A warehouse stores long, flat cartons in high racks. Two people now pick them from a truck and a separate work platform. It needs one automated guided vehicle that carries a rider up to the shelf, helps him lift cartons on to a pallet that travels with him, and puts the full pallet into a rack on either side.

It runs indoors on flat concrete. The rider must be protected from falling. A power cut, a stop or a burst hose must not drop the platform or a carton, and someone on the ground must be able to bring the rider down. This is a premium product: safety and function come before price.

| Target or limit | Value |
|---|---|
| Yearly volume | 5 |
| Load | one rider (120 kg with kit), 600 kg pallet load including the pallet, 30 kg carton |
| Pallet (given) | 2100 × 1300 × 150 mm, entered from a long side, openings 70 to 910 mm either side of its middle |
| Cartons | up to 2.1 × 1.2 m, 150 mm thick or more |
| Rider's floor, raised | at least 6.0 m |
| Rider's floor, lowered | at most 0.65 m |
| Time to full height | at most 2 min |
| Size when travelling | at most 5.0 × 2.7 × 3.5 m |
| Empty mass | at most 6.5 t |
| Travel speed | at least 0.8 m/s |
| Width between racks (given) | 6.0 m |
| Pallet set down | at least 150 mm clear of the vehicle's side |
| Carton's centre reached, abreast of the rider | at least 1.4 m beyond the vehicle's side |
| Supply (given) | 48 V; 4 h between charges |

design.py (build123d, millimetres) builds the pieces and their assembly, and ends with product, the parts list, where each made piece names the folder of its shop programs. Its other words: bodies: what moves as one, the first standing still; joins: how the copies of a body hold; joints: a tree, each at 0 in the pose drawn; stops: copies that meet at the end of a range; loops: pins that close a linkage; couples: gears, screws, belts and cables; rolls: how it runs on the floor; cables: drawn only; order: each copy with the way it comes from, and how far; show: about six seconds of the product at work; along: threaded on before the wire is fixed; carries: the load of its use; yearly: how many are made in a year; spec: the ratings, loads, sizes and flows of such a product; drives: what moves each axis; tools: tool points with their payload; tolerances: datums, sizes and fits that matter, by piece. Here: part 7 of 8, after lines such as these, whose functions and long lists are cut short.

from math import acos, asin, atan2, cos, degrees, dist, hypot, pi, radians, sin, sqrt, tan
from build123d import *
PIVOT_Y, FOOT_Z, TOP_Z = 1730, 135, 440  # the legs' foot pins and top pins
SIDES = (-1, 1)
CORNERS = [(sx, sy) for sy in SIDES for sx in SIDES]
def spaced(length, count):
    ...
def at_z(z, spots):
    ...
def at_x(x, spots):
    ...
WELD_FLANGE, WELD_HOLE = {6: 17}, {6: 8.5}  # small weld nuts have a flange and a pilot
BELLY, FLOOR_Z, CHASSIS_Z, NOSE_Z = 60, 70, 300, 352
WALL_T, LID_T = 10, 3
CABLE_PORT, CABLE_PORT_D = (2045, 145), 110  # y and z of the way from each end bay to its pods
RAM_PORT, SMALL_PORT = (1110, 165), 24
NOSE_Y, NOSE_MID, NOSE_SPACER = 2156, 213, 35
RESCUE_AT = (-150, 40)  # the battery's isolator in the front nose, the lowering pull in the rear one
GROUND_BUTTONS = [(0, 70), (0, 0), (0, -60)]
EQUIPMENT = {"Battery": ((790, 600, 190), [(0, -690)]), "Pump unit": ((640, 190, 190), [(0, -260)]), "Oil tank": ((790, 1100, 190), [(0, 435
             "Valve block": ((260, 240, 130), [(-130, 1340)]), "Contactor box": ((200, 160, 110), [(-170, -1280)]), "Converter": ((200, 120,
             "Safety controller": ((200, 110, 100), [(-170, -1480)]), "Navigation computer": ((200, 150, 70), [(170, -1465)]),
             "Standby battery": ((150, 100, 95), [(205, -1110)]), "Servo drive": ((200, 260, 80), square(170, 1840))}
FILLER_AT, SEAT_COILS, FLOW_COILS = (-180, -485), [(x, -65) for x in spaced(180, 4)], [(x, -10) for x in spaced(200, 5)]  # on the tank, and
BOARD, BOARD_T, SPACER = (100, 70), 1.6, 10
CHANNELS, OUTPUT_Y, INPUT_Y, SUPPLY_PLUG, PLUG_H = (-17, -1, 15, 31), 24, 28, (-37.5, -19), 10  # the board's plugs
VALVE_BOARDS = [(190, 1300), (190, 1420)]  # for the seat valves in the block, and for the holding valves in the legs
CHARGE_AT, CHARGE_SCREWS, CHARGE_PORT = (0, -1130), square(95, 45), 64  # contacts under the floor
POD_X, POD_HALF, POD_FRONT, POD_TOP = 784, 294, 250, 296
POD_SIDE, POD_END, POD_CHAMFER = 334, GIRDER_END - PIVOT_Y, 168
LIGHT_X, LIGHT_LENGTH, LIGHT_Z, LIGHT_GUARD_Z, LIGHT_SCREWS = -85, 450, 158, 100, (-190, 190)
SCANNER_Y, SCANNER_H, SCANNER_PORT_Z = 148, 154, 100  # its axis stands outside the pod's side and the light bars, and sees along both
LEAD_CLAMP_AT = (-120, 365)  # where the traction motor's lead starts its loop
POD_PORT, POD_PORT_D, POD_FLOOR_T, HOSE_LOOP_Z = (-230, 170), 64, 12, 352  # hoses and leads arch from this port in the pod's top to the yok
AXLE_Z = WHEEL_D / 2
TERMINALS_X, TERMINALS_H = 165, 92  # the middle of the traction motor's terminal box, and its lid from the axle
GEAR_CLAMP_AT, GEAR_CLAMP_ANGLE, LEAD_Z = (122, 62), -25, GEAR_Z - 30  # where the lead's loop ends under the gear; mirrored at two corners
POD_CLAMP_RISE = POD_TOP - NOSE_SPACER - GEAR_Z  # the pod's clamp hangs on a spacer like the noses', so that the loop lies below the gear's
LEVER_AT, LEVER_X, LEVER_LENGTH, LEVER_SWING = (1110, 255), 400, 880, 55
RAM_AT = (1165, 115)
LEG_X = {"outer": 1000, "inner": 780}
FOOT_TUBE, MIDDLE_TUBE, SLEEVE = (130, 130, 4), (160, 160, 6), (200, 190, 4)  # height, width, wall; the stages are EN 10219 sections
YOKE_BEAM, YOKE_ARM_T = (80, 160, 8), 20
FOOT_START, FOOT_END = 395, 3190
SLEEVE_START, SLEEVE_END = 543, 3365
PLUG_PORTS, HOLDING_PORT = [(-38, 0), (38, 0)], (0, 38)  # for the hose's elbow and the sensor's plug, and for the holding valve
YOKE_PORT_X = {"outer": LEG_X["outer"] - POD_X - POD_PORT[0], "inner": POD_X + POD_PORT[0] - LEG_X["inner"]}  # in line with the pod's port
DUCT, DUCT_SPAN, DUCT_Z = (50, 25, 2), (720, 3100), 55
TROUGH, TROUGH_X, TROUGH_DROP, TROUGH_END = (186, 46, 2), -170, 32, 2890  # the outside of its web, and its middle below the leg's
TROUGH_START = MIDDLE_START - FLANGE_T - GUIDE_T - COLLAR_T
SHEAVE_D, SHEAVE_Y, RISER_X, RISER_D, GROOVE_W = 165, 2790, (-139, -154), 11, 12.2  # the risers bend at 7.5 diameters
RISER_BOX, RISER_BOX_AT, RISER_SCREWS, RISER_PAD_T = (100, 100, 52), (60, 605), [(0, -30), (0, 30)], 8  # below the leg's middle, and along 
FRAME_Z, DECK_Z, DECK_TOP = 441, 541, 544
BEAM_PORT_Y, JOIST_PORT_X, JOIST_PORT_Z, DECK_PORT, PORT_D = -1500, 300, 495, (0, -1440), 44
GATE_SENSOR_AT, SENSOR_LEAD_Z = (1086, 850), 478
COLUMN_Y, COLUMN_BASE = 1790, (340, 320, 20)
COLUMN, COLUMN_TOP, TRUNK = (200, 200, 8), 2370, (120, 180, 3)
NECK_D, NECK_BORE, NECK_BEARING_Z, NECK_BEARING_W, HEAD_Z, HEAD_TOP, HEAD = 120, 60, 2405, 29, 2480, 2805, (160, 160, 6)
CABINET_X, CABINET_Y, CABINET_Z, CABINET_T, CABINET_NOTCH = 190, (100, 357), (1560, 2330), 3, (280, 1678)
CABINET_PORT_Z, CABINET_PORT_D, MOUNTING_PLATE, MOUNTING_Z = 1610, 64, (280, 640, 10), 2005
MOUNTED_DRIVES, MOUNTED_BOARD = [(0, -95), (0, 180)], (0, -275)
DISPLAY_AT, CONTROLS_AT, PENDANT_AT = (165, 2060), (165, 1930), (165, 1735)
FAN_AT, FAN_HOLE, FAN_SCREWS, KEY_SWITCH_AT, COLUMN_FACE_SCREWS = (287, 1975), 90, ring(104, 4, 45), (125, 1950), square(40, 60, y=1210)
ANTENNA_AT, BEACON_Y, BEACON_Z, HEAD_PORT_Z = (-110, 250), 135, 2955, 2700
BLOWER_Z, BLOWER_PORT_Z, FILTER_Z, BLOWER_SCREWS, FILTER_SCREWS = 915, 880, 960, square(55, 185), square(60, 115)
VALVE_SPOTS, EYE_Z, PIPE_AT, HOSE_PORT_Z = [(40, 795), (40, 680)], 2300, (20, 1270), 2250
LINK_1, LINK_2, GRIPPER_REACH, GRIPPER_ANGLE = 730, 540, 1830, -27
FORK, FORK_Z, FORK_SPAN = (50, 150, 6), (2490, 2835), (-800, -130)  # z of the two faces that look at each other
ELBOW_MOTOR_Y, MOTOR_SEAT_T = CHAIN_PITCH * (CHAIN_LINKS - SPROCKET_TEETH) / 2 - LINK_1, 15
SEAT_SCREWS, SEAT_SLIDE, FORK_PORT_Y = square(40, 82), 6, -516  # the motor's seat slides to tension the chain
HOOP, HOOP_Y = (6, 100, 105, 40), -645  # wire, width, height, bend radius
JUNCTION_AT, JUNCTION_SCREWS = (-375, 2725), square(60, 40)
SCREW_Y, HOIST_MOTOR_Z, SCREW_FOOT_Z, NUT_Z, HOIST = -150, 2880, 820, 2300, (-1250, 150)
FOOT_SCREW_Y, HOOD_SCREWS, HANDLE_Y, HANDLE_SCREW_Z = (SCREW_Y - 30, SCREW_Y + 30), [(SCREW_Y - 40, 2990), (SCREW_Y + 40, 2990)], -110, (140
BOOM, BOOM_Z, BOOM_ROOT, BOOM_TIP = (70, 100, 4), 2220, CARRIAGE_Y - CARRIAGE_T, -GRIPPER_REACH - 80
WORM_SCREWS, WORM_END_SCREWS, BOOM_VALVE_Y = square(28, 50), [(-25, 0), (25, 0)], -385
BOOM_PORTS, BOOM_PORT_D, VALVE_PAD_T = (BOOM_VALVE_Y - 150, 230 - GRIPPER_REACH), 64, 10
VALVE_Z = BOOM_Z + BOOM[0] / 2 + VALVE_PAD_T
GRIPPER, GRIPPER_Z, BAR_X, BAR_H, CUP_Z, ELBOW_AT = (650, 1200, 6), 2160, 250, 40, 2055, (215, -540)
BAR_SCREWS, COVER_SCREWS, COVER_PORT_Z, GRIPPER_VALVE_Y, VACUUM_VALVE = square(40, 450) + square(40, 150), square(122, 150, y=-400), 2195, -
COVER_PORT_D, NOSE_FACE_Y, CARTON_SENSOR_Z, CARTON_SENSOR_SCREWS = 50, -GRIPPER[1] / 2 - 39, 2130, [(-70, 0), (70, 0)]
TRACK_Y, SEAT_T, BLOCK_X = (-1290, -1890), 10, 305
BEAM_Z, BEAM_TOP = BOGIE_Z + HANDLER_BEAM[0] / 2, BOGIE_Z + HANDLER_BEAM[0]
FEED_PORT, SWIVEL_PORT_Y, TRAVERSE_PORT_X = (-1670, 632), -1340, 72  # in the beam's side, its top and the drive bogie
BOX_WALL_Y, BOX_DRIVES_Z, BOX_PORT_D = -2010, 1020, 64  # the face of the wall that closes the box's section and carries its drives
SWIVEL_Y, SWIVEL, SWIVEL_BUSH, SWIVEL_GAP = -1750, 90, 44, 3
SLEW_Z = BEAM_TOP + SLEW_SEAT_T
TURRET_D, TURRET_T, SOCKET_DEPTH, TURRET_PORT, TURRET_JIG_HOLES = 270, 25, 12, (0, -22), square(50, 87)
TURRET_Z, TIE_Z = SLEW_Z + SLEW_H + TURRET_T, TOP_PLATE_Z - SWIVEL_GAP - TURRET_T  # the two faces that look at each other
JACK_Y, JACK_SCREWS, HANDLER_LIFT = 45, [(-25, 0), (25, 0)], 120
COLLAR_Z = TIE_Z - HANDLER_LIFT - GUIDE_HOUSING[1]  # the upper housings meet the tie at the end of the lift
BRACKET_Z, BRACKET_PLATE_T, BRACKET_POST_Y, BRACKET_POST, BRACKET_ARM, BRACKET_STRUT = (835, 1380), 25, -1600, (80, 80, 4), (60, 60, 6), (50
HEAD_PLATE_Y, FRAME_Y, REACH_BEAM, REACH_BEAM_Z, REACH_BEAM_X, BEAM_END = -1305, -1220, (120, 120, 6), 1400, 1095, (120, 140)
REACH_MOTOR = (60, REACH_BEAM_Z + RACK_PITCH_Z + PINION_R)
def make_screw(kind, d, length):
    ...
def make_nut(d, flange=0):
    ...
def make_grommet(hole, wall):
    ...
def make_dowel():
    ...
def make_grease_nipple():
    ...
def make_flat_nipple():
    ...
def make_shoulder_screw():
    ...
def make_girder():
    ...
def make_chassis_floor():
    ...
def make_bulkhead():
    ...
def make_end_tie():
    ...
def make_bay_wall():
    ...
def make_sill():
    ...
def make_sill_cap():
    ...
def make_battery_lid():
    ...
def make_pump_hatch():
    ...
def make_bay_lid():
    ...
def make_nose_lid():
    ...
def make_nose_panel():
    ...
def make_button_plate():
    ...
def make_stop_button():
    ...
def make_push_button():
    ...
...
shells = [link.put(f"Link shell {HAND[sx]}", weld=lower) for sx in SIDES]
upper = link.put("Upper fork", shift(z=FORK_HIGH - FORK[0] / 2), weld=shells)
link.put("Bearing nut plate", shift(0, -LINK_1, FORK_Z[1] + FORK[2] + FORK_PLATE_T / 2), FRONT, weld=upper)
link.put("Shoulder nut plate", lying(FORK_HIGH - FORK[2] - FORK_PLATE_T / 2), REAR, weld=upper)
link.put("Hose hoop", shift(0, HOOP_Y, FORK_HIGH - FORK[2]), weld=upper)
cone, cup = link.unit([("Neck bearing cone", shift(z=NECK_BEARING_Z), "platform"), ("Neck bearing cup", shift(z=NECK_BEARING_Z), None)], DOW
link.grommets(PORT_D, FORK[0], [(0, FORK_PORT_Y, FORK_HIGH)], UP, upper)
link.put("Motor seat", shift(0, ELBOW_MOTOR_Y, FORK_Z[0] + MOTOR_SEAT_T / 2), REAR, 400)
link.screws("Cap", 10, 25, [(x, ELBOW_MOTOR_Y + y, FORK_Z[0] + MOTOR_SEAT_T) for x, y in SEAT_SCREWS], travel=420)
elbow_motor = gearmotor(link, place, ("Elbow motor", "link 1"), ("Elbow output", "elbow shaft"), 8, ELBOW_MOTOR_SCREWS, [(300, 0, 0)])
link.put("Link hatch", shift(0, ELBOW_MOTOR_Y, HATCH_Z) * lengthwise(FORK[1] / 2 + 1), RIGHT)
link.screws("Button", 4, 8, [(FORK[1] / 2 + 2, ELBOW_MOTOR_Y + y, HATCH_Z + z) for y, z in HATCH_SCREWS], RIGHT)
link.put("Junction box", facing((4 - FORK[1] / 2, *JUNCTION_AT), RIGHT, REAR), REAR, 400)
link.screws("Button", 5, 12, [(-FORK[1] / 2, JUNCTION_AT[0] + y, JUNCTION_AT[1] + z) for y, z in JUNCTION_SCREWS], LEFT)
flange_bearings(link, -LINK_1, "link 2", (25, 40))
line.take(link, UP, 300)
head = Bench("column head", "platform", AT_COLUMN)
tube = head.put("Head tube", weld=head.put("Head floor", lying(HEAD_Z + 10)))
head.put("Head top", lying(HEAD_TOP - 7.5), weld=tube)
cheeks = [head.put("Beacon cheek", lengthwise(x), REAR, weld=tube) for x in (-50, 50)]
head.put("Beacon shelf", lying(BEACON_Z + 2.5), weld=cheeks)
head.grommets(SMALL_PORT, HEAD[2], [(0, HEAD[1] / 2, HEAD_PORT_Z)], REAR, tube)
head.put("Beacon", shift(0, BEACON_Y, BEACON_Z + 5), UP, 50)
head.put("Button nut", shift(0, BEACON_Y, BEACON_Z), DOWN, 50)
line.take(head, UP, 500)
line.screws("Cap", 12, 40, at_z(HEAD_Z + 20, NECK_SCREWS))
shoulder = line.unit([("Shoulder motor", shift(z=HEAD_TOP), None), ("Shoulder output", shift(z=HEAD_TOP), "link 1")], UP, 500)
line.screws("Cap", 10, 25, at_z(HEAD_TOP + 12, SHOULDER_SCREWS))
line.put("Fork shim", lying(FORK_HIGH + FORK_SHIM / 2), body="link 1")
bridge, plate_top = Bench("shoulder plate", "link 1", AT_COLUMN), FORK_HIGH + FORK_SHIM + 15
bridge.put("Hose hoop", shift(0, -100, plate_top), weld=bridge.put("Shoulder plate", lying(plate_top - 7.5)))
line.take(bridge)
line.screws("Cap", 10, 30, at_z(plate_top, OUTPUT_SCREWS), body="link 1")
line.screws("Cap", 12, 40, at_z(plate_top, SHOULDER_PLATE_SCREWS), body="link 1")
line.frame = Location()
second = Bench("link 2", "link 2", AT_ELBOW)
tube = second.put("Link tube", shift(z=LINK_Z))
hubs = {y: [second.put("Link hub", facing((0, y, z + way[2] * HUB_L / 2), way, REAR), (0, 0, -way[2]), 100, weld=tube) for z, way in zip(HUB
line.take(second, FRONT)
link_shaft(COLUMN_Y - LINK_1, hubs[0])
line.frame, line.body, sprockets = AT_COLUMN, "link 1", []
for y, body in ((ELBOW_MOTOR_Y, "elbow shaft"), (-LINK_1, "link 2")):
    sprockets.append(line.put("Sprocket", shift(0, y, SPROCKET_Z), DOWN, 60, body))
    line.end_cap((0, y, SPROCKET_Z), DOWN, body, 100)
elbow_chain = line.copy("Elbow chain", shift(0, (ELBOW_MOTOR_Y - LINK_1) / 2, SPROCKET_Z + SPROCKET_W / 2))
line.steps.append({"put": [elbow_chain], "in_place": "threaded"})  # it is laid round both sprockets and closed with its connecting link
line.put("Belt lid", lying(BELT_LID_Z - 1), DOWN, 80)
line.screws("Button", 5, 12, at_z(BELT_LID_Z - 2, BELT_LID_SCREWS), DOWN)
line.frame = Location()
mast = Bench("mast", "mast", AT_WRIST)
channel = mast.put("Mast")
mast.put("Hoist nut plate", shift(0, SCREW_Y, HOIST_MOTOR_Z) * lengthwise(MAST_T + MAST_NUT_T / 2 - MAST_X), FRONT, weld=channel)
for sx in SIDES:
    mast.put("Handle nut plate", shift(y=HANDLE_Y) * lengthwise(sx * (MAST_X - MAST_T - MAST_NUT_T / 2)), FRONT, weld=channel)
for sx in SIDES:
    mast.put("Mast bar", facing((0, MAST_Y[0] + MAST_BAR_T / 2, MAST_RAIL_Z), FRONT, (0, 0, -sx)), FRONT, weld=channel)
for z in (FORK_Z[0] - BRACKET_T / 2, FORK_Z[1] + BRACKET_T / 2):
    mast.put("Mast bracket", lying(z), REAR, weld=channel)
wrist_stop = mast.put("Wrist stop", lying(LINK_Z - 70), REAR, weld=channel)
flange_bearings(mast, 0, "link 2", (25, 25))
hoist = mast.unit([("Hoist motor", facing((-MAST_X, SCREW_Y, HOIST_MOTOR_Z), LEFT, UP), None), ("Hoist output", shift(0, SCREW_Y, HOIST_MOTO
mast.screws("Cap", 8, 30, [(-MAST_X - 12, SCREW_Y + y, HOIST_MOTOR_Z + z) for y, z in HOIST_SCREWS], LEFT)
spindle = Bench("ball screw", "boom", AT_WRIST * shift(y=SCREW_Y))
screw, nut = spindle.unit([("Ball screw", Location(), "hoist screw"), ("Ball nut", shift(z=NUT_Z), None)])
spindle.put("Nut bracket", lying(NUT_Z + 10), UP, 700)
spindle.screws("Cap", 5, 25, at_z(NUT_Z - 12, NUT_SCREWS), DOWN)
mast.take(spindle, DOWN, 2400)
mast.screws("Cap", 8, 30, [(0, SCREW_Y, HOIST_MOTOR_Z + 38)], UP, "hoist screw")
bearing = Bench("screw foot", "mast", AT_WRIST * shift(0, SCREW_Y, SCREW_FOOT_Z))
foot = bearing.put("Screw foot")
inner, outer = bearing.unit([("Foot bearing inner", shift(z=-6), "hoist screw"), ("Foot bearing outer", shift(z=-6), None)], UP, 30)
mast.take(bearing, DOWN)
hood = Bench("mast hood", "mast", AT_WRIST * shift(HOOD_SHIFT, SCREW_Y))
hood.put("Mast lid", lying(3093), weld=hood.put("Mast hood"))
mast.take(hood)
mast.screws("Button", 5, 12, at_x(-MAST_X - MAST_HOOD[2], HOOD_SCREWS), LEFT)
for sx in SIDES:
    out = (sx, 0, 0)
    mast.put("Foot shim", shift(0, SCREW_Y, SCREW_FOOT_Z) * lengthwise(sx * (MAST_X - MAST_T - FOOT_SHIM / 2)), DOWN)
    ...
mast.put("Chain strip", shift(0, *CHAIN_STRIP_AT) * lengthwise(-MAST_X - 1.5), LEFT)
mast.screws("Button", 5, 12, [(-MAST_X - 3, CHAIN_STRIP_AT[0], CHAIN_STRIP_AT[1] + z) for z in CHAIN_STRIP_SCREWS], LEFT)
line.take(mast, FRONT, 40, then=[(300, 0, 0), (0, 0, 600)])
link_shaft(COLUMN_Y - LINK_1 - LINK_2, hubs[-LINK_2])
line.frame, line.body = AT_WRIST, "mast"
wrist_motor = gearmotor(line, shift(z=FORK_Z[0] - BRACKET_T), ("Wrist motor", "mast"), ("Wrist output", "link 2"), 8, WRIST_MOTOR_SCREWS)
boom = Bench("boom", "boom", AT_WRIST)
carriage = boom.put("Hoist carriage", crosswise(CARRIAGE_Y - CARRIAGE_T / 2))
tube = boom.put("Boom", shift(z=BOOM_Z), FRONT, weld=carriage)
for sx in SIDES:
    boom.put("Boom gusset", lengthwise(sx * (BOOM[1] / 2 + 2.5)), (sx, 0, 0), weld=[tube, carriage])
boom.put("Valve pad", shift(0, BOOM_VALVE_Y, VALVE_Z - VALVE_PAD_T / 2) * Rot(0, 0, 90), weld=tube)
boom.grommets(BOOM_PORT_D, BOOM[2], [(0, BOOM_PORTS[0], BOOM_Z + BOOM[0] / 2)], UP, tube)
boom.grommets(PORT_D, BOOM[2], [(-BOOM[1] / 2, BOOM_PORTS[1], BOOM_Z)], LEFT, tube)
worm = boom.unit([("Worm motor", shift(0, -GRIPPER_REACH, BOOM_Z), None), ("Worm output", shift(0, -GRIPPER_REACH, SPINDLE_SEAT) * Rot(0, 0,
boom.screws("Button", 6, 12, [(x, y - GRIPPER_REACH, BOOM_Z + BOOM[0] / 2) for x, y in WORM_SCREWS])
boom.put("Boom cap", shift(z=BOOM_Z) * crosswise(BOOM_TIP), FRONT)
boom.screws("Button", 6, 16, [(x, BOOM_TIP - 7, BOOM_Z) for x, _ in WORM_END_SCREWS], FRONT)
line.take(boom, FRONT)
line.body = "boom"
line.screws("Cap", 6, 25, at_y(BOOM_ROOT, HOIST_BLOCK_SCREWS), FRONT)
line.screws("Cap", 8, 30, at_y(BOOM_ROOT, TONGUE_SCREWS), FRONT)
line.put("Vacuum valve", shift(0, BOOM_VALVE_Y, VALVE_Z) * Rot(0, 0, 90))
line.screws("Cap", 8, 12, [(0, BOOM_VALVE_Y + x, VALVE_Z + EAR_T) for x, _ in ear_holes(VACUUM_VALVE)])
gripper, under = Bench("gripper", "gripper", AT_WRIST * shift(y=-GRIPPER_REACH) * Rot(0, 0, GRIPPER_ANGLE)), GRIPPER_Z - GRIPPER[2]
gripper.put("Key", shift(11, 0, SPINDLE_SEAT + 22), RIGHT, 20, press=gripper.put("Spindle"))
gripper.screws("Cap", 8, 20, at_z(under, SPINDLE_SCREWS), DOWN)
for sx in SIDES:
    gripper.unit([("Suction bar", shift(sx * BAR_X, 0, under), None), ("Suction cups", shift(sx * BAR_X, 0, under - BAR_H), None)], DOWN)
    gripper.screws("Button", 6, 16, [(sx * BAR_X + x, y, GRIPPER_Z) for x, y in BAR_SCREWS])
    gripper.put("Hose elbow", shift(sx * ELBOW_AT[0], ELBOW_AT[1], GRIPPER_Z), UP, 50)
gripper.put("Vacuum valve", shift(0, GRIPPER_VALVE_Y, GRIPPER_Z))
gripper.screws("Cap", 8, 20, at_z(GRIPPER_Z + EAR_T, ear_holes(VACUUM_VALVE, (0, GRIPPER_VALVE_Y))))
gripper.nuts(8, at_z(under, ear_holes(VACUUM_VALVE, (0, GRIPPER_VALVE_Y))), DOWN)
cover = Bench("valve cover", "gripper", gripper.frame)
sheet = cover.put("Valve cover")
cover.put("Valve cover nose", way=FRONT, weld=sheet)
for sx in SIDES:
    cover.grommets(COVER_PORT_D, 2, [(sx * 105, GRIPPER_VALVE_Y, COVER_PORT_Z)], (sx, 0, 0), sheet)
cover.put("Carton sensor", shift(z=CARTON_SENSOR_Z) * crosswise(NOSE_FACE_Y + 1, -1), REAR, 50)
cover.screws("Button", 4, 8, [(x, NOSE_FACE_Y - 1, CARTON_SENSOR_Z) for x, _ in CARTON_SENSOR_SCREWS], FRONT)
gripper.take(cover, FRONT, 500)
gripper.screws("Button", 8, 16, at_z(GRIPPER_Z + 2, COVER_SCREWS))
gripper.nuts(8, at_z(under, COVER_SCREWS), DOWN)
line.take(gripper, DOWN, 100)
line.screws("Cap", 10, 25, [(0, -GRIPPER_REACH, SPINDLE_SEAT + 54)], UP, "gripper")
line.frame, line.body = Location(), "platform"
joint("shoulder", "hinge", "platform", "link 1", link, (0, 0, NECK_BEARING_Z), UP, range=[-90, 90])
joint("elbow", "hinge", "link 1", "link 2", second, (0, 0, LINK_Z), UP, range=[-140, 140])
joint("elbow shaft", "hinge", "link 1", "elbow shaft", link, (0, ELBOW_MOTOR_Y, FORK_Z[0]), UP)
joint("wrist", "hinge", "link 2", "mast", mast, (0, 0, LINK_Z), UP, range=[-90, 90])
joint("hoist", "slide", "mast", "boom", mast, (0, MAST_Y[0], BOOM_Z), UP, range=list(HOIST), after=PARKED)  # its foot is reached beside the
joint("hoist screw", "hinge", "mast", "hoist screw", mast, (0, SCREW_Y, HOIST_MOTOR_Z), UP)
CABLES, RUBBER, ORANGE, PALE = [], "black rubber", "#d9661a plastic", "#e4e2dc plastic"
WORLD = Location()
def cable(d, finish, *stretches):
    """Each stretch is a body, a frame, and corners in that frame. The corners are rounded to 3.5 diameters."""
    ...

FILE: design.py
def socket(piece, x=0, k=0, out=0):
    """On the sockets of a unit in the chassis, or so far above them."""
    (_, l, h), places = EQUIPMENT[piece]
    return places[k][0] + x, places[k][1] + l / 2 - 21, FLOOR_Z + h + out


def link_up(d, finish, start, end, z, *between):
    """A lead in the chassis that rises to z between two sockets."""
    cable(d, finish, ("chassis", WORLD, start, (*start[:2], z), *at_z(z, between), (*end[:2], z), end))


def aft(x):
    """Over battery and tank, and down to pass under the rear lever's tie."""
    return [(x, -1080, LID_WAY), (x, 1420, LID_WAY), (x, 1520, TIE_WAY)]


def gland(x, y):
    """On the lid of the contactor box."""
    (_, _, h), [(box_x, box_y)] = EQUIPMENT["Contactor box"]
    return box_x + x, box_y + y, FLOOR_Z + h - 12


# The battery's plus goes through the isolator and main fuse in the front nose
LID_WAY, TIE_WAY, PLUS = 275, 208, "#c01818 plastic"
on_battery = lambda x: [(x, -950, 257), (x, -1030, LID_WAY)]
to_isolator = lambda dx: at_x(dx - RESCUE_AT[0], [(-1420, LID_WAY), (-1520, TIE_WAY), (-1700, TIE_WAY), (LID_T + ISOLATOR_DEPTH - NOSE_Y, NOSE_MID + RESCUE_AT[1])])
minus, plus = socket("Contactor box", -45), gland(75, -55)
cable(18, RUBBER, ("chassis", WORLD, *on_battery(minus[0]), (*minus[:2], LID_WAY), minus))
cable(18, PLUS, ("chassis", WORLD, *on_battery(15 - RESCUE_AT[0]), *to_isolator(15)))
cable(18, PLUS, ("chassis", WORLD, plus, (*plus[:2], LID_WAY), *to_isolator(-15)))
link_up(8, RUBBER, socket("Contactor box", 60), socket("Converter", -50), 230)
link_up(6, RUBBER, socket("Converter", -20), socket("Safety controller", 50), 215)
link_up(6, RUBBER, socket("Converter", 20), socket("Navigation computer", 20), 200)
link_up(6, RUBBER, socket("Navigation computer", -50), socket("Safety controller", 25), 210)
link_up(6, RUBBER, socket("Safety controller", -50), socket("Contactor box", -62), 225)
link_up(6, RUBBER, socket("Converter", 5), socket("Standby battery", 20), 205)
on_board = lambda n, x, y: (VALVE_BOARDS[n][0] + x, VALVE_BOARDS[n][1] + y, FLOOR_Z + SPACER + PLUG_H)
link_up(6, RUBBER, socket("Converter", 50), gland(85, 30), 245)
(_, valve_l, valve_h), [(valve_x, valve_y)] = EQUIPMENT["Valve block"]
for n, lane in enumerate((80, 54)):
    link_up(6, RUBBER, gland(85, 60 - 15 * n), on_board(n, *SUPPLY_PLUG), LID_WAY, (lane - 7, -1080), (lane - 7, 1100))
    for k, x in enumerate(CHANNELS):
        link_up(3, RUBBER, socket("Safety controller", 6 + 24 * n + 4 * k), on_board(n, x + 1, -INPUT_Y), LID_WAY, (lane + 4 * k, -1080), (lane + 4 * k, 1100))
for k, (x, (coil_x, coil_y)) in enumerate(zip(CHANNELS, SEAT_COILS[::-1])):
    link_up(4, RUBBER, on_board(0, x, OUTPUT_Y), (valve_x + coil_x, valve_y + coil_y, FLOOR_Z + valve_h), 218 + 6 * k)
for lane, start, x in ((-72, gland(70, 45), -20), (-84, socket("Standby battery", -20), 20)):
    link_up(7, RUBBER, start, socket("Valve block", x, out=-50), LID_WAY, (lane, -1040), (lane, 1100))
link_up(5, RUBBER, socket("Safety controller", -8), socket("Valve block", out=-50), LID_WAY, (-94, -1080), (-94, 1100))
pump_y = EQUIPMENT["Pump unit"][1][0][1]
for k, (d, finish, start) in enumerate(((14, ORANGE, socket("Contactor box", 26)), (14, ORANGE, socket("Contactor box", 44)), (5, RUBBER, socket("Safety controller", 58)))):
    y = pump_y + 20 * (k - 1)
    cable(d, finish, ("chassis", WORLD, start, (*start[:2], LID_WAY), (start[0], y - 220, LID_WAY), (-410, y - 115, LID_WAY), (-410, y, 170), (-300, y, 170)))
for side in SIDES:
    link_up(14, ORANGE, (CHARGE_AT[0] + side * 8, CHARGE_AT[1], BELLY - 6), socket("Contactor box", side * 9 - 5), 245)

# Oil: from the strainer on the tank's floor to the pump, the valve block and back; and the pull cable of the emergency lowering
(_, tank_l, _), [(_, tank_y)] = EQUIPMENT["Oil tank"]
cable(40, RUBBER, ("chassis", WORLD, (190, tank_y - tank_l / 2, 96), (190, pump_y + 55, 96)))
cable(24, RUBBER, ("chassis", WORLD, (160, pump_y, 186), (160, pump_y, LID_WAY), (160, 1060, LID_WAY), (150, 1245, 110), (0, 1245, 110)))
cable(24, RUBBER, ("chassis", WORLD, (-80, tank_y + tank_l / 2, 200), (-80, 1045, 200), (-80, 1150, 112), (-80, valve_y - valve_l / 2, 112)))
x, z = RESCUE_AT[0], NOSE_MID + RESCUE_AT[1]
cable(6, RUBBER, ("chassis", WORLD, (x, NOSE_Y - 60, z), (x, 1720, z), (x, 1550, 110), (x, valve_y + valve_l / 2, 110)))

port_y, port_z = CABLE_PORT


def over_pod(pair, sx, dx, dy, low, *inside):
    """From inside a pod up through its top, in an arch to the port in the yoke's top, and down into the yoke beam. The arch slackens as the leg rises,
    and nothing passes between the beam and the pod. dx and dy are the place in both ports."""
    sy, (x, y) = 1 if pair == "inner" else -1, POD_PORT
    along_beam, across_beam = YOKE_PORT_X[pair] + sy * dx, FOOT_START - YOKE_BEAM[0] / 2 + dy
    return [("chassis", WORLD, *in_pod(sx, sy, [(x + dx, y + dy, z) for z in (low, HOSE_LOOP_Z + dy)])),
            (f"{pair} {HAND[sx]} foot", leg_frame(pair, sx), (along_beam, across_beam, -sx * (HOSE_LOOP_Z - FOOT_Z - 30 + dy)), (along_beam, across_beam, sx * inside[0][2]),
             *[(x, y, sx * drop) for x, y, drop in inside])]


def through_gear_clamp(along):
    """On the axis of the lead's clamp under the steering gear, so far towards the loop."""
    (x, y), angle = GEAR_CLAMP_AT, radians(GEAR_CLAMP_ANGLE)
    return x + along * cos(angle), y + along * sin(angle), LEAD_Z

for k, (sx, sy) in enumerate(CORNERS):
    here = lambda *spots: [(sx * x, sy * y, z) for x, y, z in spots]
    pod = lambda *spots: in_pod(sx, sy, spots)
    through_wall = lambda dy, dz: here((305, port_y + dy, port_z + dz), (520, port_y + dy, port_z + dz))
    from_drive = lambda x: [socket("Servo drive", sx * x, k), socket("Servo drive", sx * x, k, 90), *here((170 + x, port_y, 240))]
    start, end = gland(spaced(120, 4)[k], 10), socket("Servo drive", -55 * sx, k)
    way = [*(aft(sx * 115) if sy > 0 else [(sx * 115, -1420, LID_WAY), (sx * 115, -1520, TIE_WAY)]), *here((115, 1680, TIE_WAY), (115, 1790, 240))]
    cable(20, ORANGE, ("chassis", WORLD, start, (*start[:2], LID_WAY), *way, (*end[:2], 240), end))
    # The traction motor's lead rolls in a flat loop of 680 between the clamp in the pod and the clamp under the gear, and flexes nowhere else.
    # From there it curls down to the terminal box on the motor's side. At two corners the module stands half a turn round in its pod
    (clamp_x, clamp_y), hand = LEAD_CLAMP_AT, sx * sy
    bight, lead_in = ([(40, clamp_y), (256, 250), (271, 140)], 87) if hand > 0 else ([(8, clamp_y), (66, 213), (-135, 129)], 108)
    curl = [through_gear_clamp(lead_in), through_gear_clamp(-40), (67, 126, 201), (95, 166, 170), (138, 162, 135), *[(TERMINALS_X, TERMINALS_H + out, AXLE_Z - 10) for out in (30, 0)]]
    cable(20, ORANGE, ("chassis", WORLD, *[socket("Servo drive", -25 * sx, k, out) for out in (0, 125)], *through_wall(0, 0), *pod(*at_z(LEAD_Z + POD_CLAMP_RISE, [(clamp_x - 50, clamp_y), *bight]))),
          (f"{END[sy]} {HAND[sx]} swivel", WORLD, *pod(*[(hand * x, hand * y, z) for x, y, z in curl])))
    cable(10, ORANGE, ("chassis", WORLD, *from_drive(25), *through_wall(-15, 25), *pod((-270, 240, 275), (-270, -140, 275), (-120, -180, 225), (-38, -180, 205))))
    cable(6, RUBBER, ("chassis", WORLD, *from_drive(45), *through_wall(20, -25), *pod((LIGHT_X, 340, LIGHT_Z), (LIGHT_X, POD_END, LIGHT_Z))))
    if sx == sy:
        scanner = [tuple(CHAMFER_FRAME.from_local_coords((0, y, SCANNER_PORT_Z))) for y in (-60, SCANNER_Y - 52)]
        cable(6, RUBBER, ("chassis", WORLD, *from_drive(60), *through_wall(28, -12), *pod((120, 330, 110), *scanner)))

    pair, valve = "inner" if sy > 0 else "outer", (valve_x + sx * 100 + sy * 12, valve_y + 45, FLOOR_Z + 68)
    way = [(*valve[:2], 235), (sx * 290, 1440, 235), (sx * 290, 1540, TIE_WAY)] if sy > 0 else [(*valve[:2], LID_WAY), (sx * 270, 1150, LID_WAY), (sx * 270, -1420, LID_WAY), (sx * 290, -1520, TIE_WAY)]
    near, far = (side * sy * PLUG_PORTS[1][0] for side in SIDES)
    cable(15, RUBBER, ("chassis", WORLD, valve, *way, *here((290, 1850, TIE_WAY), (250, port_y - 34, port_z), (POD_X + POD_PORT[0] - 9, port_y - 34, port_z))),
          *over_pod(pair, sx, -9, 4, port_z, (near - sy * 70, 340, 26), (near, 340, 0), (near, BARREL_START, 0)))
    cable(5, RUBBER, ("chassis", WORLD, *from_drive(15), *through_wall(0, -20)), *over_pod(pair, sx, -12, -9, port_z + 20, (far, 329, 0), (far, BARREL_START, 0)))
    plug = on_board(1, CHANNELS[k], OUTPUT_Y)
    way = [(*plug[:2], 190), (sx * 270, 1530, 190)] if sy > 0 else [(*plug[:2], LID_WAY), (sx * 258, 1150, LID_WAY), (sx * 258, -1420, LID_WAY), (sx * 270, -1520, 190)]
    coil_y, coil_drop = BARREL_START - HOLDING_COIL[1] + 10, sx * HOLDING_PORT[1]
    cable(4, RUBBER, ("chassis", WORLD, plug, *way, *here((270, port_y - 16, 190)), *through_wall(-16, -34)),
          *over_pod(pair, sx, -4, -12, port_z, (-sy * 90, coil_y, coil_drop / 3), (-sy * 70, coil_y, coil_drop), (-sy * HOLDING_COIL[0] / 2, coil_y, coil_drop)))
    valve = (valve_x + sx * 60 + sy * 12, 1240, FLOOR_Z + 68)
    way = [(*valve[:2], 235), (sx * 290, 1240, 235)] if sy > 0 else [(*valve[:2], LID_WAY), (sx * 290, 1120, LID_WAY), (sx * 290, -1080, LID_WAY)]
    cable(10, RUBBER, ("chassis", WORLD, valve, *way, *here((300, *RAM_PORT), (LEVER_X, *RAM_PORT))),
          (f"{END[sy]} ram {1 if sx * sy < 0 else 2} barrel", WORLD, *here((LEVER_X, RAM_AT[0] + 38, RAM_PORT[1]))))

CABINET_SOCKET = lambda x, k: (x, CABINET_Y[0] + CABINET_T + MOUNTING_PLATE[2] + 80, MOUNTING_Z + MOUNTED_DRIVES[k][1] + 109)


def into_cabinet(x, k, dx, dz):
    """From the column's inside, through a place in the port, to a servo drive's socket."""
    _, y, z = end = CABINET_SOCKET(x, k)
    return [(dx, 20, CABINET_PORT_Z + dz), (dx, 200, CABINET_PORT_Z + dz), (x, 290, 1720), (x, 290, z), end]


# Both poles for the drives climb the right inner leg; the blower's feed, and the bus with the stop channels, climb the left.
# Each riser is a highly flexible cable from the yoke over the sheave to the box on the sleeve, and a fixed one from there
RISERS = [(-1, 0, RISER_D, ORANGE, gland(-75, -45), into_cabinet(-55, 0, -19, -11)), (-1, 1, RISER_D, ORANGE, gland(-50, -45), into_cabinet(-38, 0, -7, -21)),
          (1, 0, RISER_D, ORANGE, gland(35, -45), [(-8, 0, BLOWER_PORT_Z), (COLUMN[0] / 2, 0, BLOWER_PORT_Z)]), (1, 1, RISER_D, RUBBER, socket("Safety controller"), into_cabinet(50, 0, 8, -22))]
for sx, k, d, finish, start, last in RISERS:
    leg, lane, apart, x = leg_frame("inner", sx), RISER_X[k], 16 * k - 8, sx * JOIST_PORT_X
    below = lambda *spots: [(x, y, sx * drop) for x, y, drop in spots]
    r, box_end, duct_x = SHEAVE_D / 2, RISER_BOX_AT[1] + RISER_BOX[1] / 2, -(SLEEVE[1] + DUCT[1]) / 2
    corners = [(r * sin(radians(a)) / cos(pi / 16), -r * cos(radians(a)) / cos(pi / 16)) for a in (11.25 + 22.5 * n for n in range(8))]
    wrap, way_x, in_port = [(lane, SHEAVE_Y + y, TROUGH_DROP + drop) for y, drop in corners], sx * (240 + apart), 14 * k - 6
    cable(d, finish, ("chassis", WORLD, start, (*start[:2], LID_WAY), *aft(way_x), (way_x, 1930, TIE_WAY), (way_x, port_y + 14 + apart, port_z + 28), (sx * (POD_X + POD_PORT[0] + 8), port_y + 14 + apart, port_z + 28)),
          *over_pod("inner", sx, 8, in_port, port_z + 28, (lane, FOOT_START - YOKE_BEAM[0] / 2 + in_port, 0), (lane, TROUGH_START, 0)),
          (f"inner {HAND[sx]} middle", leg, *below(*wrap)), ("inner sleeves", leg, *below((lane + 5 * k, box_end, TROUGH_DROP + r - 12))))
    loop_x, z = sx * (LEG_X["inner"] - 145 + apart), JOIST_PORT_Z + 9
    cable(d, finish, ("inner sleeves", leg, *below((duct_x, box_end, DUCT_Z + apart), (duct_x, DUCT_SPAN[1] + 60, DUCT_Z + apart), (apart - 145, SLEEVE_END - 35, 78))),
          ("platform", WORLD, (loop_x, -PIVOT_Y - 100, 360), (loop_x, -PIVOT_Y - 100, 500), (loop_x, BEAM_PORT_Y + apart, 491), (x + apart, BEAM_PORT_Y + apart, 491), (x + apart, -1380, z),
           (x + apart, COLUMN_Y - 110, z), (sx * 22, COLUMN_Y + apart, 460), (sx * 22, COLUMN_Y + apart, 620)),
          ("platform", AT_COLUMN, (sx * 22 + apart, -55, 760), *([(sx * 22 + apart, -55, 1400)] if last[0][2] > FILTER_Z else []), *last))

for sx in SIDES:
    (x, y), lane = GATE_SENSOR_AT, sx * (JOIST_PORT_X + 14)
    cable(4, RUBBER, ("platform", WORLD, (sx * x, y, DECK_TOP - 38), (sx * x, y, SENSOR_LEAD_Z), (lane, y, SENSOR_LEAD_Z), (lane, y + 150, JOIST_PORT_Z - 6), (lane, COLUMN_Y - 90, JOIST_PORT_Z - 6), (sx * 12, COLUMN_Y + 26, 470), (sx * 12, COLUMN_Y + 26, 620)),
          ("platform", AT_COLUMN, (sx * 45, 70, 800), (sx * 45, 70, 1450), *into_cabinet(sx * 63, 0, sx * 25, 2)))

for sy in SIDES:
    start = socket("Safety controller", -28 + 8 * sy)
    way, z = [(*start[:2], LID_WAY), *aft(-60)] if sy > 0 else [(*start[:2], TIE_WAY)], NOSE_MID + GROUND_BUTTONS[0][1]
    cable(6, RUBBER, ("chassis", WORLD, start, *way, (0, sy * 1700, TIE_WAY), (0, sy * 2000, z), (0, sy * (NOSE_Y - 32), z)))

BUS = CABINET_SOCKET(-22, 0)
in_cabinet = lambda x, y, out=0: (-x, CABINET_Y[0] + CABINET_T + MOUNTING_PLATE[2] + SPACER + PLUG_H + out, MOUNTING_Z + MOUNTED_BOARD[1] + y)
for plug, x, k, lane in [(SUPPLY_PLUG, 60, 0, 0), *(((x + 1, -INPUT_Y), -x / 2, 0, 30) for x in CHANNELS), *(((x, OUTPUT_Y), 12 - x / 2, 1, 0) for x in CHANNELS[1:3])]:
    start, end = in_cabinet(*plug, 80 + lane), CABINET_SOCKET(x, k)
    cable(3, RUBBER, ("platform", AT_COLUMN, in_cabinet(*plug), start, (x, start[1], end[2]), end))
cable(3, RUBBER, ("platform", AT_COLUMN, in_cabinet(CHANNELS[3], OUTPUT_Y), in_cabinet(CHANNELS[3], OUTPUT_Y, 90), (-120, FAN_AT[0], 1900), (-120, *FAN_AT), (40 - CABINET_X, *FAN_AT)))
cable(4, RUBBER, ("platform", AT_COLUMN, (KEY_SWITCH_AT[0], CABINET_Y[1] - 32, KEY_SWITCH_AT[1]), (KEY_SWITCH_AT[0], 240, KEY_SWITCH_AT[1]), (40, 240, BUS[2]), CABINET_SOCKET(40, 0)))
for k, (y, z) in enumerate((DISPLAY_AT, CONTROLS_AT, PENDANT_AT)):
    inside = 34 * (k == 1) - CABINET_X
    cable(5, RUBBER, ("platform", AT_COLUMN, (inside, y, z - 28 * (k == 1)), (-135, y, z - 28 * (k == 1)), (-135, 225 + 8 * k, z - 28 * (k == 1)), (-135, 225 + 8 * k, BUS[2]), (BUS[0] + 7 * k, 225 + 8 * k, BUS[2]), CABINET_SOCKET(BUS[0] + 7 * k, 0)))
cable(5, RUBBER, ("platform", AT_COLUMN, (*ANTENNA_AT, CABINET_Z[1] - 11), (*ANTENNA_AT, CABINET_SOCKET(0, 1)[2]), (-60, 230, CABINET_SOCKET(0, 1)[2]), CABINET_SOCKET(-60, 1)))
cable(5, RUBBER, ("platform", AT_COLUMN, *into_cabinet(30, 0, 20, -14)[::-1], (50, 40, 1450), (50, 40, BLOWER_PORT_Z + 12), (70, 8, BLOWER_PORT_Z + 12), (COLUMN[0] / 2, 8, BLOWER_PORT_Z + 12)))
cable(12, ORANGE, ("platform", AT_COLUMN, *into_cabinet(-35, 1, 2, 21)[::-1], (-8, 21, 1750), (-8, 21, 2520), (-32, 28, 2590), (-32, 28, HEAD_TOP - 170)))
cable(5, RUBBER, ("platform", AT_COLUMN, in_cabinet(CHANNELS[0], OUTPUT_Y), in_cabinet(CHANNELS[0], OUTPUT_Y, 45), (15, 180, 1628), (15, 40, 1628), (8, 24, 1750), (8, 24, 2540), (0, 64, 2600), (0, 64, HEAD_PORT_Z), (0, BEACON_Y, HEAD_PORT_Z), (0, BEACON_Y, BEACON_Z - 14)))
cable(40, PALE, ("platform", AT_COLUMN, (-COLUMN[0] / 2, 0, FILTER_Z), (COLUMN[0] / 2, 0, FILTER_Z)))
for k, (y, z) in enumerate(VALVE_SPOTS):
    cable(12, PALE, ("platform", AT_COLUMN, (24 - COLUMN[0] / 2, y, z), (30 * k - 15, y, z), (30 * k - 15, y, FILTER_Z - 80), (30 * k - 15, 10, FILTER_Z - 18)))
ARCH_Z, CHAIN_X, CHAIN_Y, CHAIN_FOOT, VALVE_TOP = 3020, -100, (-62, -258), 1230, VALVE_Z + VACUUM_VALVE[2]
cable(32, PALE, ("platform", AT_COLUMN, (-75, *PIPE_AT), (205, *PIPE_AT), (205, 0, HOSE_PORT_Z), (10, 0, HOSE_PORT_Z), (10, 0, 2700)),
      ("link 1", AT_COLUMN, (10, 0, 2990), (16, -230, 2935), (18, HOOP_Y, 2935)), ("link 2", AT_ELBOW, (18, -250, ARCH_Z)),
      ("mast", AT_WRIST, (CHAIN_X, 10, 2950), (CHAIN_X, CHAIN_Y[0], 2810), (CHAIN_X, CHAIN_Y[0], 1750)))
cable(32, "#2b2b2b plastic", ("mast", AT_WRIST, (CHAIN_X, CHAIN_Y[0], 1750), *[(CHAIN_X, y, CHAIN_FOOT) for y in CHAIN_Y]),
      ("boom", AT_WRIST, (CHAIN_X, CHAIN_Y[1], 2120), (CHAIN_X, CHAIN_Y[1], 2440), (10, BOOM_VALVE_Y - 30, 2440), (10, BOOM_VALVE_Y - 30, VALVE_Z + 43)))
cable(20, RUBBER, ("platform", AT_COLUMN, *into_cabinet(35, 1, -11, 7)[::-1], (-17, 0, 1800), (-17, 0, 2700)),
      ("link 1", AT_COLUMN, (-17, 0, 2945), (-20, -160, 2945), (0, FORK_PORT_Y + 8, 2945), (0, FORK_PORT_Y + 8, 2745), (-58, JUNCTION_AT[0] - 75, 2720)))
cable(12, ORANGE, ("link 1", AT_COLUMN, (-47, JUNCTION_AT[0] + 30, 2765), (10, ELBOW_MOTOR_Y, 2765), (10, ELBOW_MOTOR_Y, FORK_Z[0] + MOTOR_SEAT_T + 200)))
over_elbow = lambda x, dx: [("link 1", AT_COLUMN, (-47, JUNCTION_AT[0] - 55, 2755 + dx), (dx, FORK_PORT_Y - 9, 2770), (dx, FORK_PORT_Y - 9, 2925), (x, HOOP_Y, 2925)), ("link 2", AT_ELBOW, (x, -250, ARCH_Z - 20))]
cable(12, ORANGE, *over_elbow(-8, 0), ("mast", AT_WRIST, (-60, 30, 2990), (-200, -40, 3000), (-200, SCREW_Y, 3000), (-200, SCREW_Y, HOIST_MOTOR_Z + 40)))
cable(10, ORANGE, *over_elbow(-22, 11), ("mast", AT_WRIST, (80, 20, 2930), (80, -55, 2800), (80, -55, 2400), (44, -30, 2400)))
cable(8, RUBBER, *over_elbow(-35, -11), ("mast", AT_WRIST, (CHAIN_X - 22, 10, 2930), (CHAIN_X - 22, CHAIN_Y[0], 2810), *[(CHAIN_X - 22, y, CHAIN_FOOT) for y in CHAIN_Y]),
      ("boom", AT_WRIST, (CHAIN_X - 22, CHAIN_Y[1], 2380), (-14, BOOM_VALVE_Y + 26, 2380), (-14, BOOM_VALVE_Y + 26, VALVE_TOP)))
cable(8, RUBBER, ("boom", AT_WRIST, (-14, BOOM_VALVE_Y - 26, VALVE_TOP), (-14, BOOM_VALVE_Y - 26, 2385), (-18, BOOM_PORTS[0], 2385), (-18, BOOM_PORTS[0], BOOM_Z - 20), (-18, BOOM_PORTS[1] + 60, BOOM_Z - 20), (-8, 175 - GRIPPER_REACH, BOOM_Z - 10)))
for sx in SIDES:
    cable(5, RUBBER, ("mast", AT_WRIST, (sx * 300, HANDLE_Y, 1378), (sx * 150, HANDLE_Y, 1385), (sx * 110, HANDLE_Y, 1400), (sx * 110, HANDLE_Y, 1500), (sx * 76, -100, 1560), (sx * 76, -100, 2320), (sx * 76, -60, 2360), (sx * 45, -30, 2370)))
to_gripper = lambda dz: [("boom", AT_WRIST, (25, BOOM_PORTS[1] + 200, BOOM_Z + dz), (25, BOOM_PORTS[1], BOOM_Z + dz), (-160, BOOM_PORTS[1], BOOM_Z + dz)),
                         ("gripper", gripper.frame, (-200, -200, 2205 + dz), (-190, GRIPPER_VALVE_Y + 9, 2198 + dz), (-50, GRIPPER_VALVE_Y + 9, 2198 + dz))]
cable(25, RUBBER, ("boom", AT_WRIST, (6, BOOM_VALVE_Y - 50, VALVE_Z + 28), (6, BOOM_PORTS[0] + 28, VALVE_Z + 28), (6, BOOM_PORTS[0] - 28, BOOM_Z - 3)), *to_gripper(-3))
cable(5, RUBBER, ("boom", AT_WRIST, (-12, BOOM_VALVE_Y - 50, VALVE_Z + 20), (-12, BOOM_PORTS[0] + 20, VALVE_Z + 20), (-12, BOOM_PORTS[0] - 10, BOOM_Z + 14)), *to_gripper(14))
for sx in SIDES:
    cable(19, RUBBER, ("gripper", gripper.frame, (sx * ELBOW_AT[0], ELBOW_AT[1] + 70, GRIPPER_Z + 95), (sx * ELBOW_AT[0], GRIPPER_VALVE_Y - 12, 2205), (sx * 50, GRIPPER_VALVE_Y - 12, 2192)))
cable(4, RUBBER, ("gripper", gripper.frame, (0, GRIPPER_VALVE_Y - 35, 2175), (0, NOSE_FACE_Y + 25, 2175), (0, NOSE_FACE_Y + 25, CARTON_SENSOR_Z + 20)))

# Load handler
DECK_WAY, BOX_WAY = DECK_TOP + 14, BOX_WALL_Y - 78


def from_box(k, lane, dx, dz):
    """From an angled plug on a servo drive in the handler's box, down beside the drives, and through a place in the port into the beam."""
    z = BOX_DRIVES_Z + MOUNTED_DRIVES[k][1] + 109 + (abs(lane) - 135) / 3
    return [(66 if lane > 0 else -66, BOX_WAY, z), (lane, BOX_WAY, z), (lane, BOX_WAY, BEAM_Z + dz), (dx, BOX_WAY, BEAM_Z + dz), (dx, TRACK_Y[1], BEAM_Z + dz)]


def up_turret(dx, dy, dz):
    """From the beam up through the slew drive's bore, where the cable twists with the swivel."""
    return [("handler", AT_SWIVEL, (dx, dy, BEAM_Z + dz), (dx, dy, BEAM_TOP + 10)), ("turret", AT_SWIVEL, (dx, TURRET_PORT[1] + dy, TURRET_Z - TURRET_T - 10))]


def to_bracket(side):
    """A loop behind the jack takes up the lift; then over the collar and under an arm."""
    x, y, z = side * 11, TURRET_PORT[1] - 5, COLLAR_Z + BRACKET_PLATE_T + 6
    return [("turret", AT_SWIVEL, (x, y, 1170), (x, y - 75, 1170)),
            ("handler bracket", AT_SWIVEL, (x, y - 75, 900), (side * 80, -75, 900), (side * 80, -75, 1120), (side * 25, -50, 1215), (side * 25, -50, z), (side * 25, 60, z), (side * 88, 150, z))]


# The feed's energy chain lies on its side on the track plate
x, z = JOIST_PORT_X - 3, JOIST_PORT_Z - 9
cable(18, "#2b2b2b plastic", ("platform", AT_COLUMN, *into_cabinet(12, 0, 10, -2)[::-1], (0, -75, 1440), (0, -75, 800), (0, -22, 620), (0, -22, 455)),
      ("platform", WORLD, (x, COLUMN_Y - 130, z), (x, -1360, z), (130, DECK_PORT[1], 445), (-8, DECK_PORT[1], 445), (-8, DECK_PORT[1], DECK_WAY + 18), (200, DECK_PORT[1], DECK_WAY), (520, DECK_PORT[1], DECK_WAY)),
      ("handler", WORLD, (520, FEED_PORT[0], FEED_PORT[1] - 30), (240, *FEED_PORT), (40, *FEED_PORT), *from_box(0, 124, 18, -4)[::-1]))
cable(10, ORANGE, ("handler", WORLD, *from_box(0, -118, 12, 16), (TRAVERSE_PORT_X, -1700, BEAM_Z + 22), (TRAVERSE_PORT_X, -1450, BEAM_Z), (TRAVERSE_PORT_X, TRACK_Y[0] + 58, BEAM_Z), (40, TRACK_Y[0] + 58, BEAM_Z)))
cable(10, ORANGE, ("handler", WORLD, *from_box(1, -134, -20, 8), (-45, SWIVEL_Y, BEAM_Z + 8), (0, SWIVEL_PORT_Y, BEAM_Z), (0, SWIVEL_PORT_Y, SLEW_Z + 30), (0, SWIVEL_Y + 380, SLEW_Z + 30)))
cable(12, ORANGE, ("handler", WORLD, *from_box(0, -148, 0, -18)), *up_turret(0, 6, -18), ("turret", AT_SWIVEL, (0, -16, 900), (0, -40, 1010), (0, JACK_Y - 40, 1040)))
cable(10, ORANGE, ("handler", WORLD, *from_box(1, 146, 0, 12)), *up_turret(11, -5, 12), *to_bracket(1),
      ("handler bracket", AT_SWIVEL, (50, 262, COLLAR_Z + BRACKET_PLATE_T + 6), (50, 262, REACH_MOTOR[1] - 38)))
chain_y = FRAME_Y - REACH_BEAM[0] / 2 - 16
cable(8, RUBBER, ("handler", WORLD, *from_box(1, -108, -14, -8)), *up_turret(-11, -5, -8), *to_bracket(-1),
      ("handler bracket", WORLD, (-70, -1450, 1310), (-70, -1325, 1290), (-395, -1325, 1290), (-400, chain_y, 1375)))
cable(20, "#2b2b2b plastic", ("handler bracket", WORLD, (-385, chain_y, 1395), (-780, chain_y, 1395)), ("reach frame", WORLD, (-780, chain_y, 1270), (-250, chain_y, 1270)))
for sx in SIDES:
    cable(6, RUBBER, ("reach frame", WORLD, (-250, chain_y, 1270), (-190, chain_y, 1270), (-190, FRAME_Y - 42, 1220), (sx * 380, FRAME_Y - 42, 1220), (sx * 380, FRAME_Y, 1210), (sx * 380, FRAME_Y, 1168)))

def copies(piece, shape):
    return [place * shape for place in PLACES[piece]]


if __name__ == "__main__":
    assembly = Compound(children=[
        *copies("Chassis floor", make_chassis_floor()),  # Chassis floor
        *copies("Girder", make_girder()),  # Girder
        *copies("Bulkhead", make_bulkhead()),  # Bulkhead
        *copies("End tie", make_end_tie()),  # End tie
        *copies("Bay wall", make_bay_wall()),  # Bay wall
        *copies("Sill", make_sill()),  # Sill
        *copies("Sill cap", make_sill_cap()),  # Sill cap
        *copies("Pod wall", make_pod_wall()),  # Pod wall
        *copies("Steering shelf", make_steering_shelf()),  # Steering shelf
        *copies("Pod top", make_pod_top()),  # Pod top
        *copies("Rest post", make_rest_post()),  # Rest post
        *copies("Pod rim right", make_pod_rim_right()),  # Pod rim right
        *copies("Pod floor", make_pod_floor()),  # Pod floor
        *copies("Pod rim left", make_pod_rim_left()),  # Pod rim left
        *copies("Grommet 64x10", make_grommet(64, 10)),  # Grommet 64x10
        *copies("Grommet 110x20", make_grommet(110, 20)),  # Grommet 110x20
        *copies("Grommet 110x10", make_grommet(110, 10)),  # Grommet 110x10
        *copies("Grommet 24x10", make_grommet(24, 10)),  # Grommet 24x10
        *copies("Lever tie", make_lever_tie()),  # Lever tie
        *copies("Lever cheek", make_lever_cheek()),  # Lever cheek
        *copies("Lever spine", make_lever_spine()),  # Lever spine
        *copies("Lever boss", make_lever_boss()),  # Lever boss
        *copies("Lever bush", make_lever_bush()),  # Lever bush
        *copies("Lever roller", make_lever_roller()),  # Lever roller
        *copies("Clevis pin", make_clevis_pin()),  # Clevis pin
        *copies("End cap", make_end_cap()),  # End cap
        *copies("Sunk screw M8x20, thread lock", make_screw("Sunk", 8, 20)),  # Sunk screw M8x20, thread lock
        *copies("Ram barrel", make_ram_barrel()),  # Ram barrel
        *copies("Ram rod", make_ram_rod()),  # Ram rod
        *copies("Lever pin", make_lever_pin()),  # Lever pin
        *copies("Grease nipple", make_grease_nipple()),  # Grease nipple
        *copies("Button screw M6x12, thread lock", make_screw("Button", 6, 12)),  # Button screw M6x12, thread lock
        *copies("Ram pin", make_ram_pin()),  # Ram pin
        *copies("Battery", make_battery()),  # Battery
        *copies("Cap screw M8x12, thread lock", make_screw("Cap", 8, 12)),  # Cap screw M8x12, thread lock
        *copies("Pump unit", make_pump_unit()),  # Pump unit
        *copies("Oil tank", make_oil_tank()),  # Oil tank
        *copies("Valve block", make_valve_block()),  # Valve block
        *copies("Contactor box", make_contactor_box()),  # Contactor box
        *copies("Converter", make_converter()),  # Converter
        *copies("Safety controller", make_safety_controller()),  # Safety controller
        *copies("Navigation computer", make_navigation_computer()),  # Navigation computer
        *copies("Standby battery", make_standby_battery()),  # Standby battery
        *copies("Servo drive", make_servo_drive()),  # Servo drive
        *copies("Board spacer", make_board_spacer()),  # Board spacer
        *copies("Coil driver board", make_coil_driver_board()),  # Coil driver board
        *copies("Cap screw M3x6, thread lock", make_screw("Cap", 3, 6)),  # Cap screw M3x6, thread lock
        *copies("Charging contacts", make_charging_contacts()),  # Charging contacts
        *copies("Cap screw M8x20, thread lock", make_screw("Cap", 8, 20)),  # Cap screw M8x20, thread lock
        *copies("Battery lid", make_battery_lid()),  # Battery lid
        *copies("Pump hatch", make_pump_hatch()),  # Pump hatch
        *copies("Button screw M4x8, thread lock", make_screw("Button", 4, 8)),  # Button screw M4x8, thread lock
        *copies("Bay lid", make_bay_lid()),  # Bay lid
        *copies("Button screw M5x12, thread lock", make_screw("Button", 5, 12)),  # Button screw M5x12, thread lock
        *copies("Nose lid", make_nose_lid()),  # Nose lid
        *copies("Prop tie", make_prop_tie()),  # Prop tie
        *copies("Prop arm", make_prop_arm()),  # Prop arm
        *copies("Prop pin", make_prop_pin()),  # Prop pin
        *copies("Nose spacer", make_nose_spacer()),  # Nose spacer
        *copies("Nose panel", make_nose_panel()),  # Nose panel
        *copies("Weld nut M6", make_nut(6, WELD_FLANGE[6])),  # Weld nut M6
        *copies("Isolator", make_isolator()),  # Isolator
        *copies("Button nut", make_button_nut()),  # Button nut
        *copies("Isolator knob", make_isolator_knob()),  # Isolator knob
        *copies("Button plate", make_button_plate()),  # Button plate
        *copies("Stop button", make_stop_button()),  # Stop button
        *copies("Push button", make_push_button()),  # Push button
        *copies("Lowering pull", make_lowering_pull()),  # Lowering pull
        *copies("Foot tube", make_foot_tube()),  # Foot tube
        *copies("Foot plug", make_foot_plug()),  # Foot plug
        *copies("Foot end plate", make_foot_end_plate()),  # Foot end plate
        *copies("Foot end guide", make_foot_end_guide()),  # Foot end guide
        *copies("Foot end retainer", make_foot_end_retainer()),  # Foot end retainer
        *copies("Cap screw M8x40, thread lock", make_screw("Cap", 8, 40)),  # Cap screw M8x40, thread lock
        *copies("Lift barrel", make_lift_barrel()),  # Lift barrel
        *copies("Lift stage", make_lift_stage()),  # Lift stage
        *copies("Lift rod", make_lift_rod()),  # Lift rod
        *copies("Cap screw M16x45, thread lock", make_screw("Cap", 16, 45)),  # Cap screw M16x45, thread lock
        *copies("Holding valve", make_holding_valve()),  # Holding valve
        *copies("Middle tube", make_middle_tube()),  # Middle tube
        *copies("Middle flange", make_middle_flange()),  # Middle flange
        *copies("Middle end plate", make_middle_end_plate()),  # Middle end plate
        *copies("Cross doubler", make_cross_doubler()),  # Cross doubler
        *copies("Cross boss", make_cross_boss()),  # Cross boss
        *copies("Cross bush", make_cross_bush()),  # Cross bush
        *copies("Middle guide", make_middle_guide()),  # Middle guide
        *copies("Middle collar", make_middle_collar()),  # Middle collar
        *copies("Sleeve collar", make_sleeve_collar()),  # Sleeve collar
        *copies("Sleeve guide", make_sleeve_guide()),  # Sleeve guide
        *copies("Middle end guide", make_middle_end_guide()),  # Middle end guide
        *copies("Middle end retainer", make_middle_end_retainer()),  # Middle end retainer
        *copies("Cap screw M8x55, thread lock", make_screw("Cap", 8, 55)),  # Cap screw M8x55, thread lock
        *copies("Cross pin", make_cross_pin()),  # Cross pin
        *copies("Cross lock", make_cross_lock()),  # Cross lock
        *copies("Brace hub", make_brace_hub()),  # Brace hub
        *copies("Inner brace", make_inner_brace()),  # Inner brace
        *copies("Sleeve slotted half", make_sleeve_slotted_half()),  # Sleeve slotted half
        *copies("Sleeve plain half", make_sleeve_plain_half()),  # Sleeve plain half
        *copies("Slot rib", make_slot_rib()),  # Slot rib
        *copies("Sleeve flange", make_sleeve_flange()),  # Sleeve flange
        *copies("Sleeve end plate", make_sleeve_end_plate()),  # Sleeve end plate
        *copies("Sleeve lug", make_sleeve_lug()),  # Sleeve lug
        *copies("Cable duct", make_cable_duct()),  # Cable duct
        *copies("Shoe rail", make_shoe_rail()),  # Shoe rail
        *copies("Riser pad", make_riser_pad()),  # Riser pad
        *copies("Riser box", make_riser_box()),  # Riser box
        *copies("Cap screw M6x20, thread lock", make_screw("Cap", 6, 20)),  # Cap screw M6x20, thread lock
        *copies("Duct bush", make_duct_bush()),  # Duct bush
        *copies("Brace pad", make_brace_pad()),  # Brace pad
        *copies("Main bush", make_main_bush()),  # Main bush
        *copies("Outer brace", make_outer_brace()),  # Outer brace
        *copies("Riser trough", make_riser_trough()),  # Riser trough

        *copies("Trough foot", make_trough_foot()),  # Trough foot
        *copies("Trough end", make_trough_end()),  # Trough end
        *copies("Sheave pad", make_sheave_pad()),  # Sheave pad
        *copies("Riser sheave", make_riser_sheave()),  # Riser sheave
        *copies("Shoulder screw", make_shoulder_screw()),  # Shoulder screw
        *copies("Trough shoe", make_trough_shoe()),  # Trough shoe
        *copies("Shoe washer", make_shoe_washer()),  # Shoe washer
        *copies("Cap screw M6x25, thread lock", make_screw("Cap", 6, 25)),  # Cap screw M6x25, thread lock
        *copies("Inner yoke beam", make_inner_yoke_beam()),  # Inner yoke beam
        *copies("Yoke arm", make_yoke_arm()),  # Yoke arm
        *copies("Grommet 44x8", make_grommet(44, 8)),  # Grommet 44x8
        *copies("Button screw M8x16, thread lock", make_screw("Button", 8, 16)),  # Button screw M8x16, thread lock
        *copies("Riser gland", make_riser_gland()),  # Riser gland
        *copies("Button screw M6x16, thread lock", make_screw("Button", 6, 16)),  # Button screw M6x16, thread lock
        *copies("Cap screw M12x25, thread lock", make_screw("Cap", 12, 25)),  # Cap screw M12x25, thread lock
        *copies("Outer yoke beam", make_outer_yoke_beam()),  # Outer yoke beam
        *copies("Pivot shim", make_pivot_shim()),  # Pivot shim
        *copies("Short foot pin", make_short_foot_pin()),  # Short foot pin
        *copies("Long foot pin", make_long_foot_pin()),  # Long foot pin
        *copies("Lead clamp", make_lead_clamp()),  # Lead clamp
        *copies("Wheel fork", make_wheel_fork()),  # Wheel fork
        *copies("Fork rib", make_fork_rib()),  # Fork rib
        *copies("Steering gear", make_steering_gear()),  # Steering gear
        *copies("Sunk screw M10x35, thread lock", make_screw("Sunk", 10, 35)),  # Sunk screw M10x35, thread lock
        *copies("Dowel", make_dowel()),  # Dowel
        *copies("Slewing ring outer", make_slewing_ring_outer()),  # Slewing ring outer
        *copies("Slewing ring inner", make_slewing_ring_inner()),  # Slewing ring inner
        *copies("Cap screw M8x30, thread lock", make_screw("Cap", 8, 30)),  # Cap screw M8x30, thread lock
        *copies("Traction motor", make_traction_motor()),  # Traction motor
        *copies("Traction hub", make_traction_hub()),  # Traction hub
        *copies("Cap screw M10x30, thread lock", make_screw("Cap", 10, 30)),  # Cap screw M10x30, thread lock
        *copies("Wheel", make_wheel()),  # Wheel
        *copies("Cap screw M10x25, thread lock", make_screw("Cap", 10, 25)),  # Cap screw M10x25, thread lock
        *copies("Pod lid", make_pod_lid()),  # Pod lid
        *copies("Steering motor", make_steering_motor()),  # Steering motor
        *copies("Steering shaft", make_steering_shaft()),  # Steering shaft
        *copies("Steering pinion", make_steering_pinion()),  # Steering pinion
        *copies("Pod cover", make_pod_cover()),  # Pod cover
        *copies("Light guard", make_light_guard()),  # Light guard
        *copies("Light bar", make_light_bar()),  # Light bar
        *copies("Scanner bracket", make_scanner_bracket()),  # Scanner bracket
        *copies("Scanner guard", make_scanner_guard()),  # Scanner guard
        *copies("Safety scanner", make_safety_scanner()),  # Safety scanner
        *copies("Scanner cap", make_scanner_cap()),  # Scanner cap
        *copies("Cap screw M8x16, thread lock", make_screw("Cap", 8, 16)),  # Cap screw M8x16, thread lock
        *copies("Rest shim", make_rest_shim()),  # Rest shim
        *copies("Deck rest", make_deck_rest()),  # Deck rest
        *copies("End beam", make_end_beam()),  # End beam
        *copies("Long beam", make_long_beam()),  # Long beam
        *copies("Inner joist", make_inner_joist()),  # Inner joist
        *copies("Column pad", make_column_pad()),  # Column pad
        *copies("Edge bar", make_edge_bar()),  # Edge bar
        *copies("Flat joist", make_flat_joist()),  # Flat joist
        *copies("Outer joist", make_outer_joist()),  # Outer joist
        *copies("Stringer", make_stringer()),  # Stringer
        *copies("Deck lug", make_deck_lug()),  # Deck lug
        *copies("Middle deck", make_middle_deck()),  # Middle deck
        *copies("Front deck", make_front_deck()),  # Front deck
        *copies("Rear deck", make_rear_deck()),  # Rear deck
        *copies("Track rib", make_track_rib()),  # Track rib
        *copies("Deck nut plate", make_deck_nut_plate()),  # Deck nut plate
        *copies("Front skirt", make_front_skirt()),  # Front skirt
        *copies("Rear skirt", make_rear_skirt()),  # Rear skirt
        *copies("Middle post", make_middle_post()),  # Middle post
        *copies("Corner post", make_corner_post()),  # Corner post
        *copies("Sloping post", make_sloping_post()),  # Sloping post
        *copies("Gate lug", make_gate_lug()),  # Gate lug
        *copies("Strut lug", make_strut_lug()),  # Strut lug
        *copies("Buffer seat", make_buffer_seat()),  # Buffer seat
        *copies("Knee corner", make_knee_corner()),  # Knee corner
        *copies("Knee rail", make_knee_rail()),  # Knee rail
        *copies("Side rail", make_side_rail()),  # Side rail
        *copies("Corner rail", make_corner_rail()),  # Corner rail
        *copies("Guard gusset", make_guard_gusset()),  # Guard gusset
        *copies("Back rail", make_back_rail()),  # Back rail
        *copies("Rack seat", make_rack_seat()),  # Rack seat
        *copies("End post", make_end_post()),  # End post
        *copies("Rail seat", make_rail_seat()),  # Rail seat
        *copies("Rack bar", make_rack_bar()),  # Rack bar
        *copies("Grommet 44x3", make_grommet(44, 3)),  # Grommet 44x3
        *copies("Grommet 44x60", make_grommet(44, 60)),  # Grommet 44x60
        *copies("Grommet 44x80", make_grommet(44, 80)),  # Grommet 44x80
        *copies("Gate sensor", make_gate_sensor()),  # Gate sensor
        *copies("Sensor nut", make_sensor_nut()),  # Sensor nut
        *copies("Gate buffer", make_gate_buffer()),  # Gate buffer
        *copies("Top pin", make_top_pin()),  # Top pin
        *copies("Flat nipple", make_flat_nipple()),  # Flat nipple
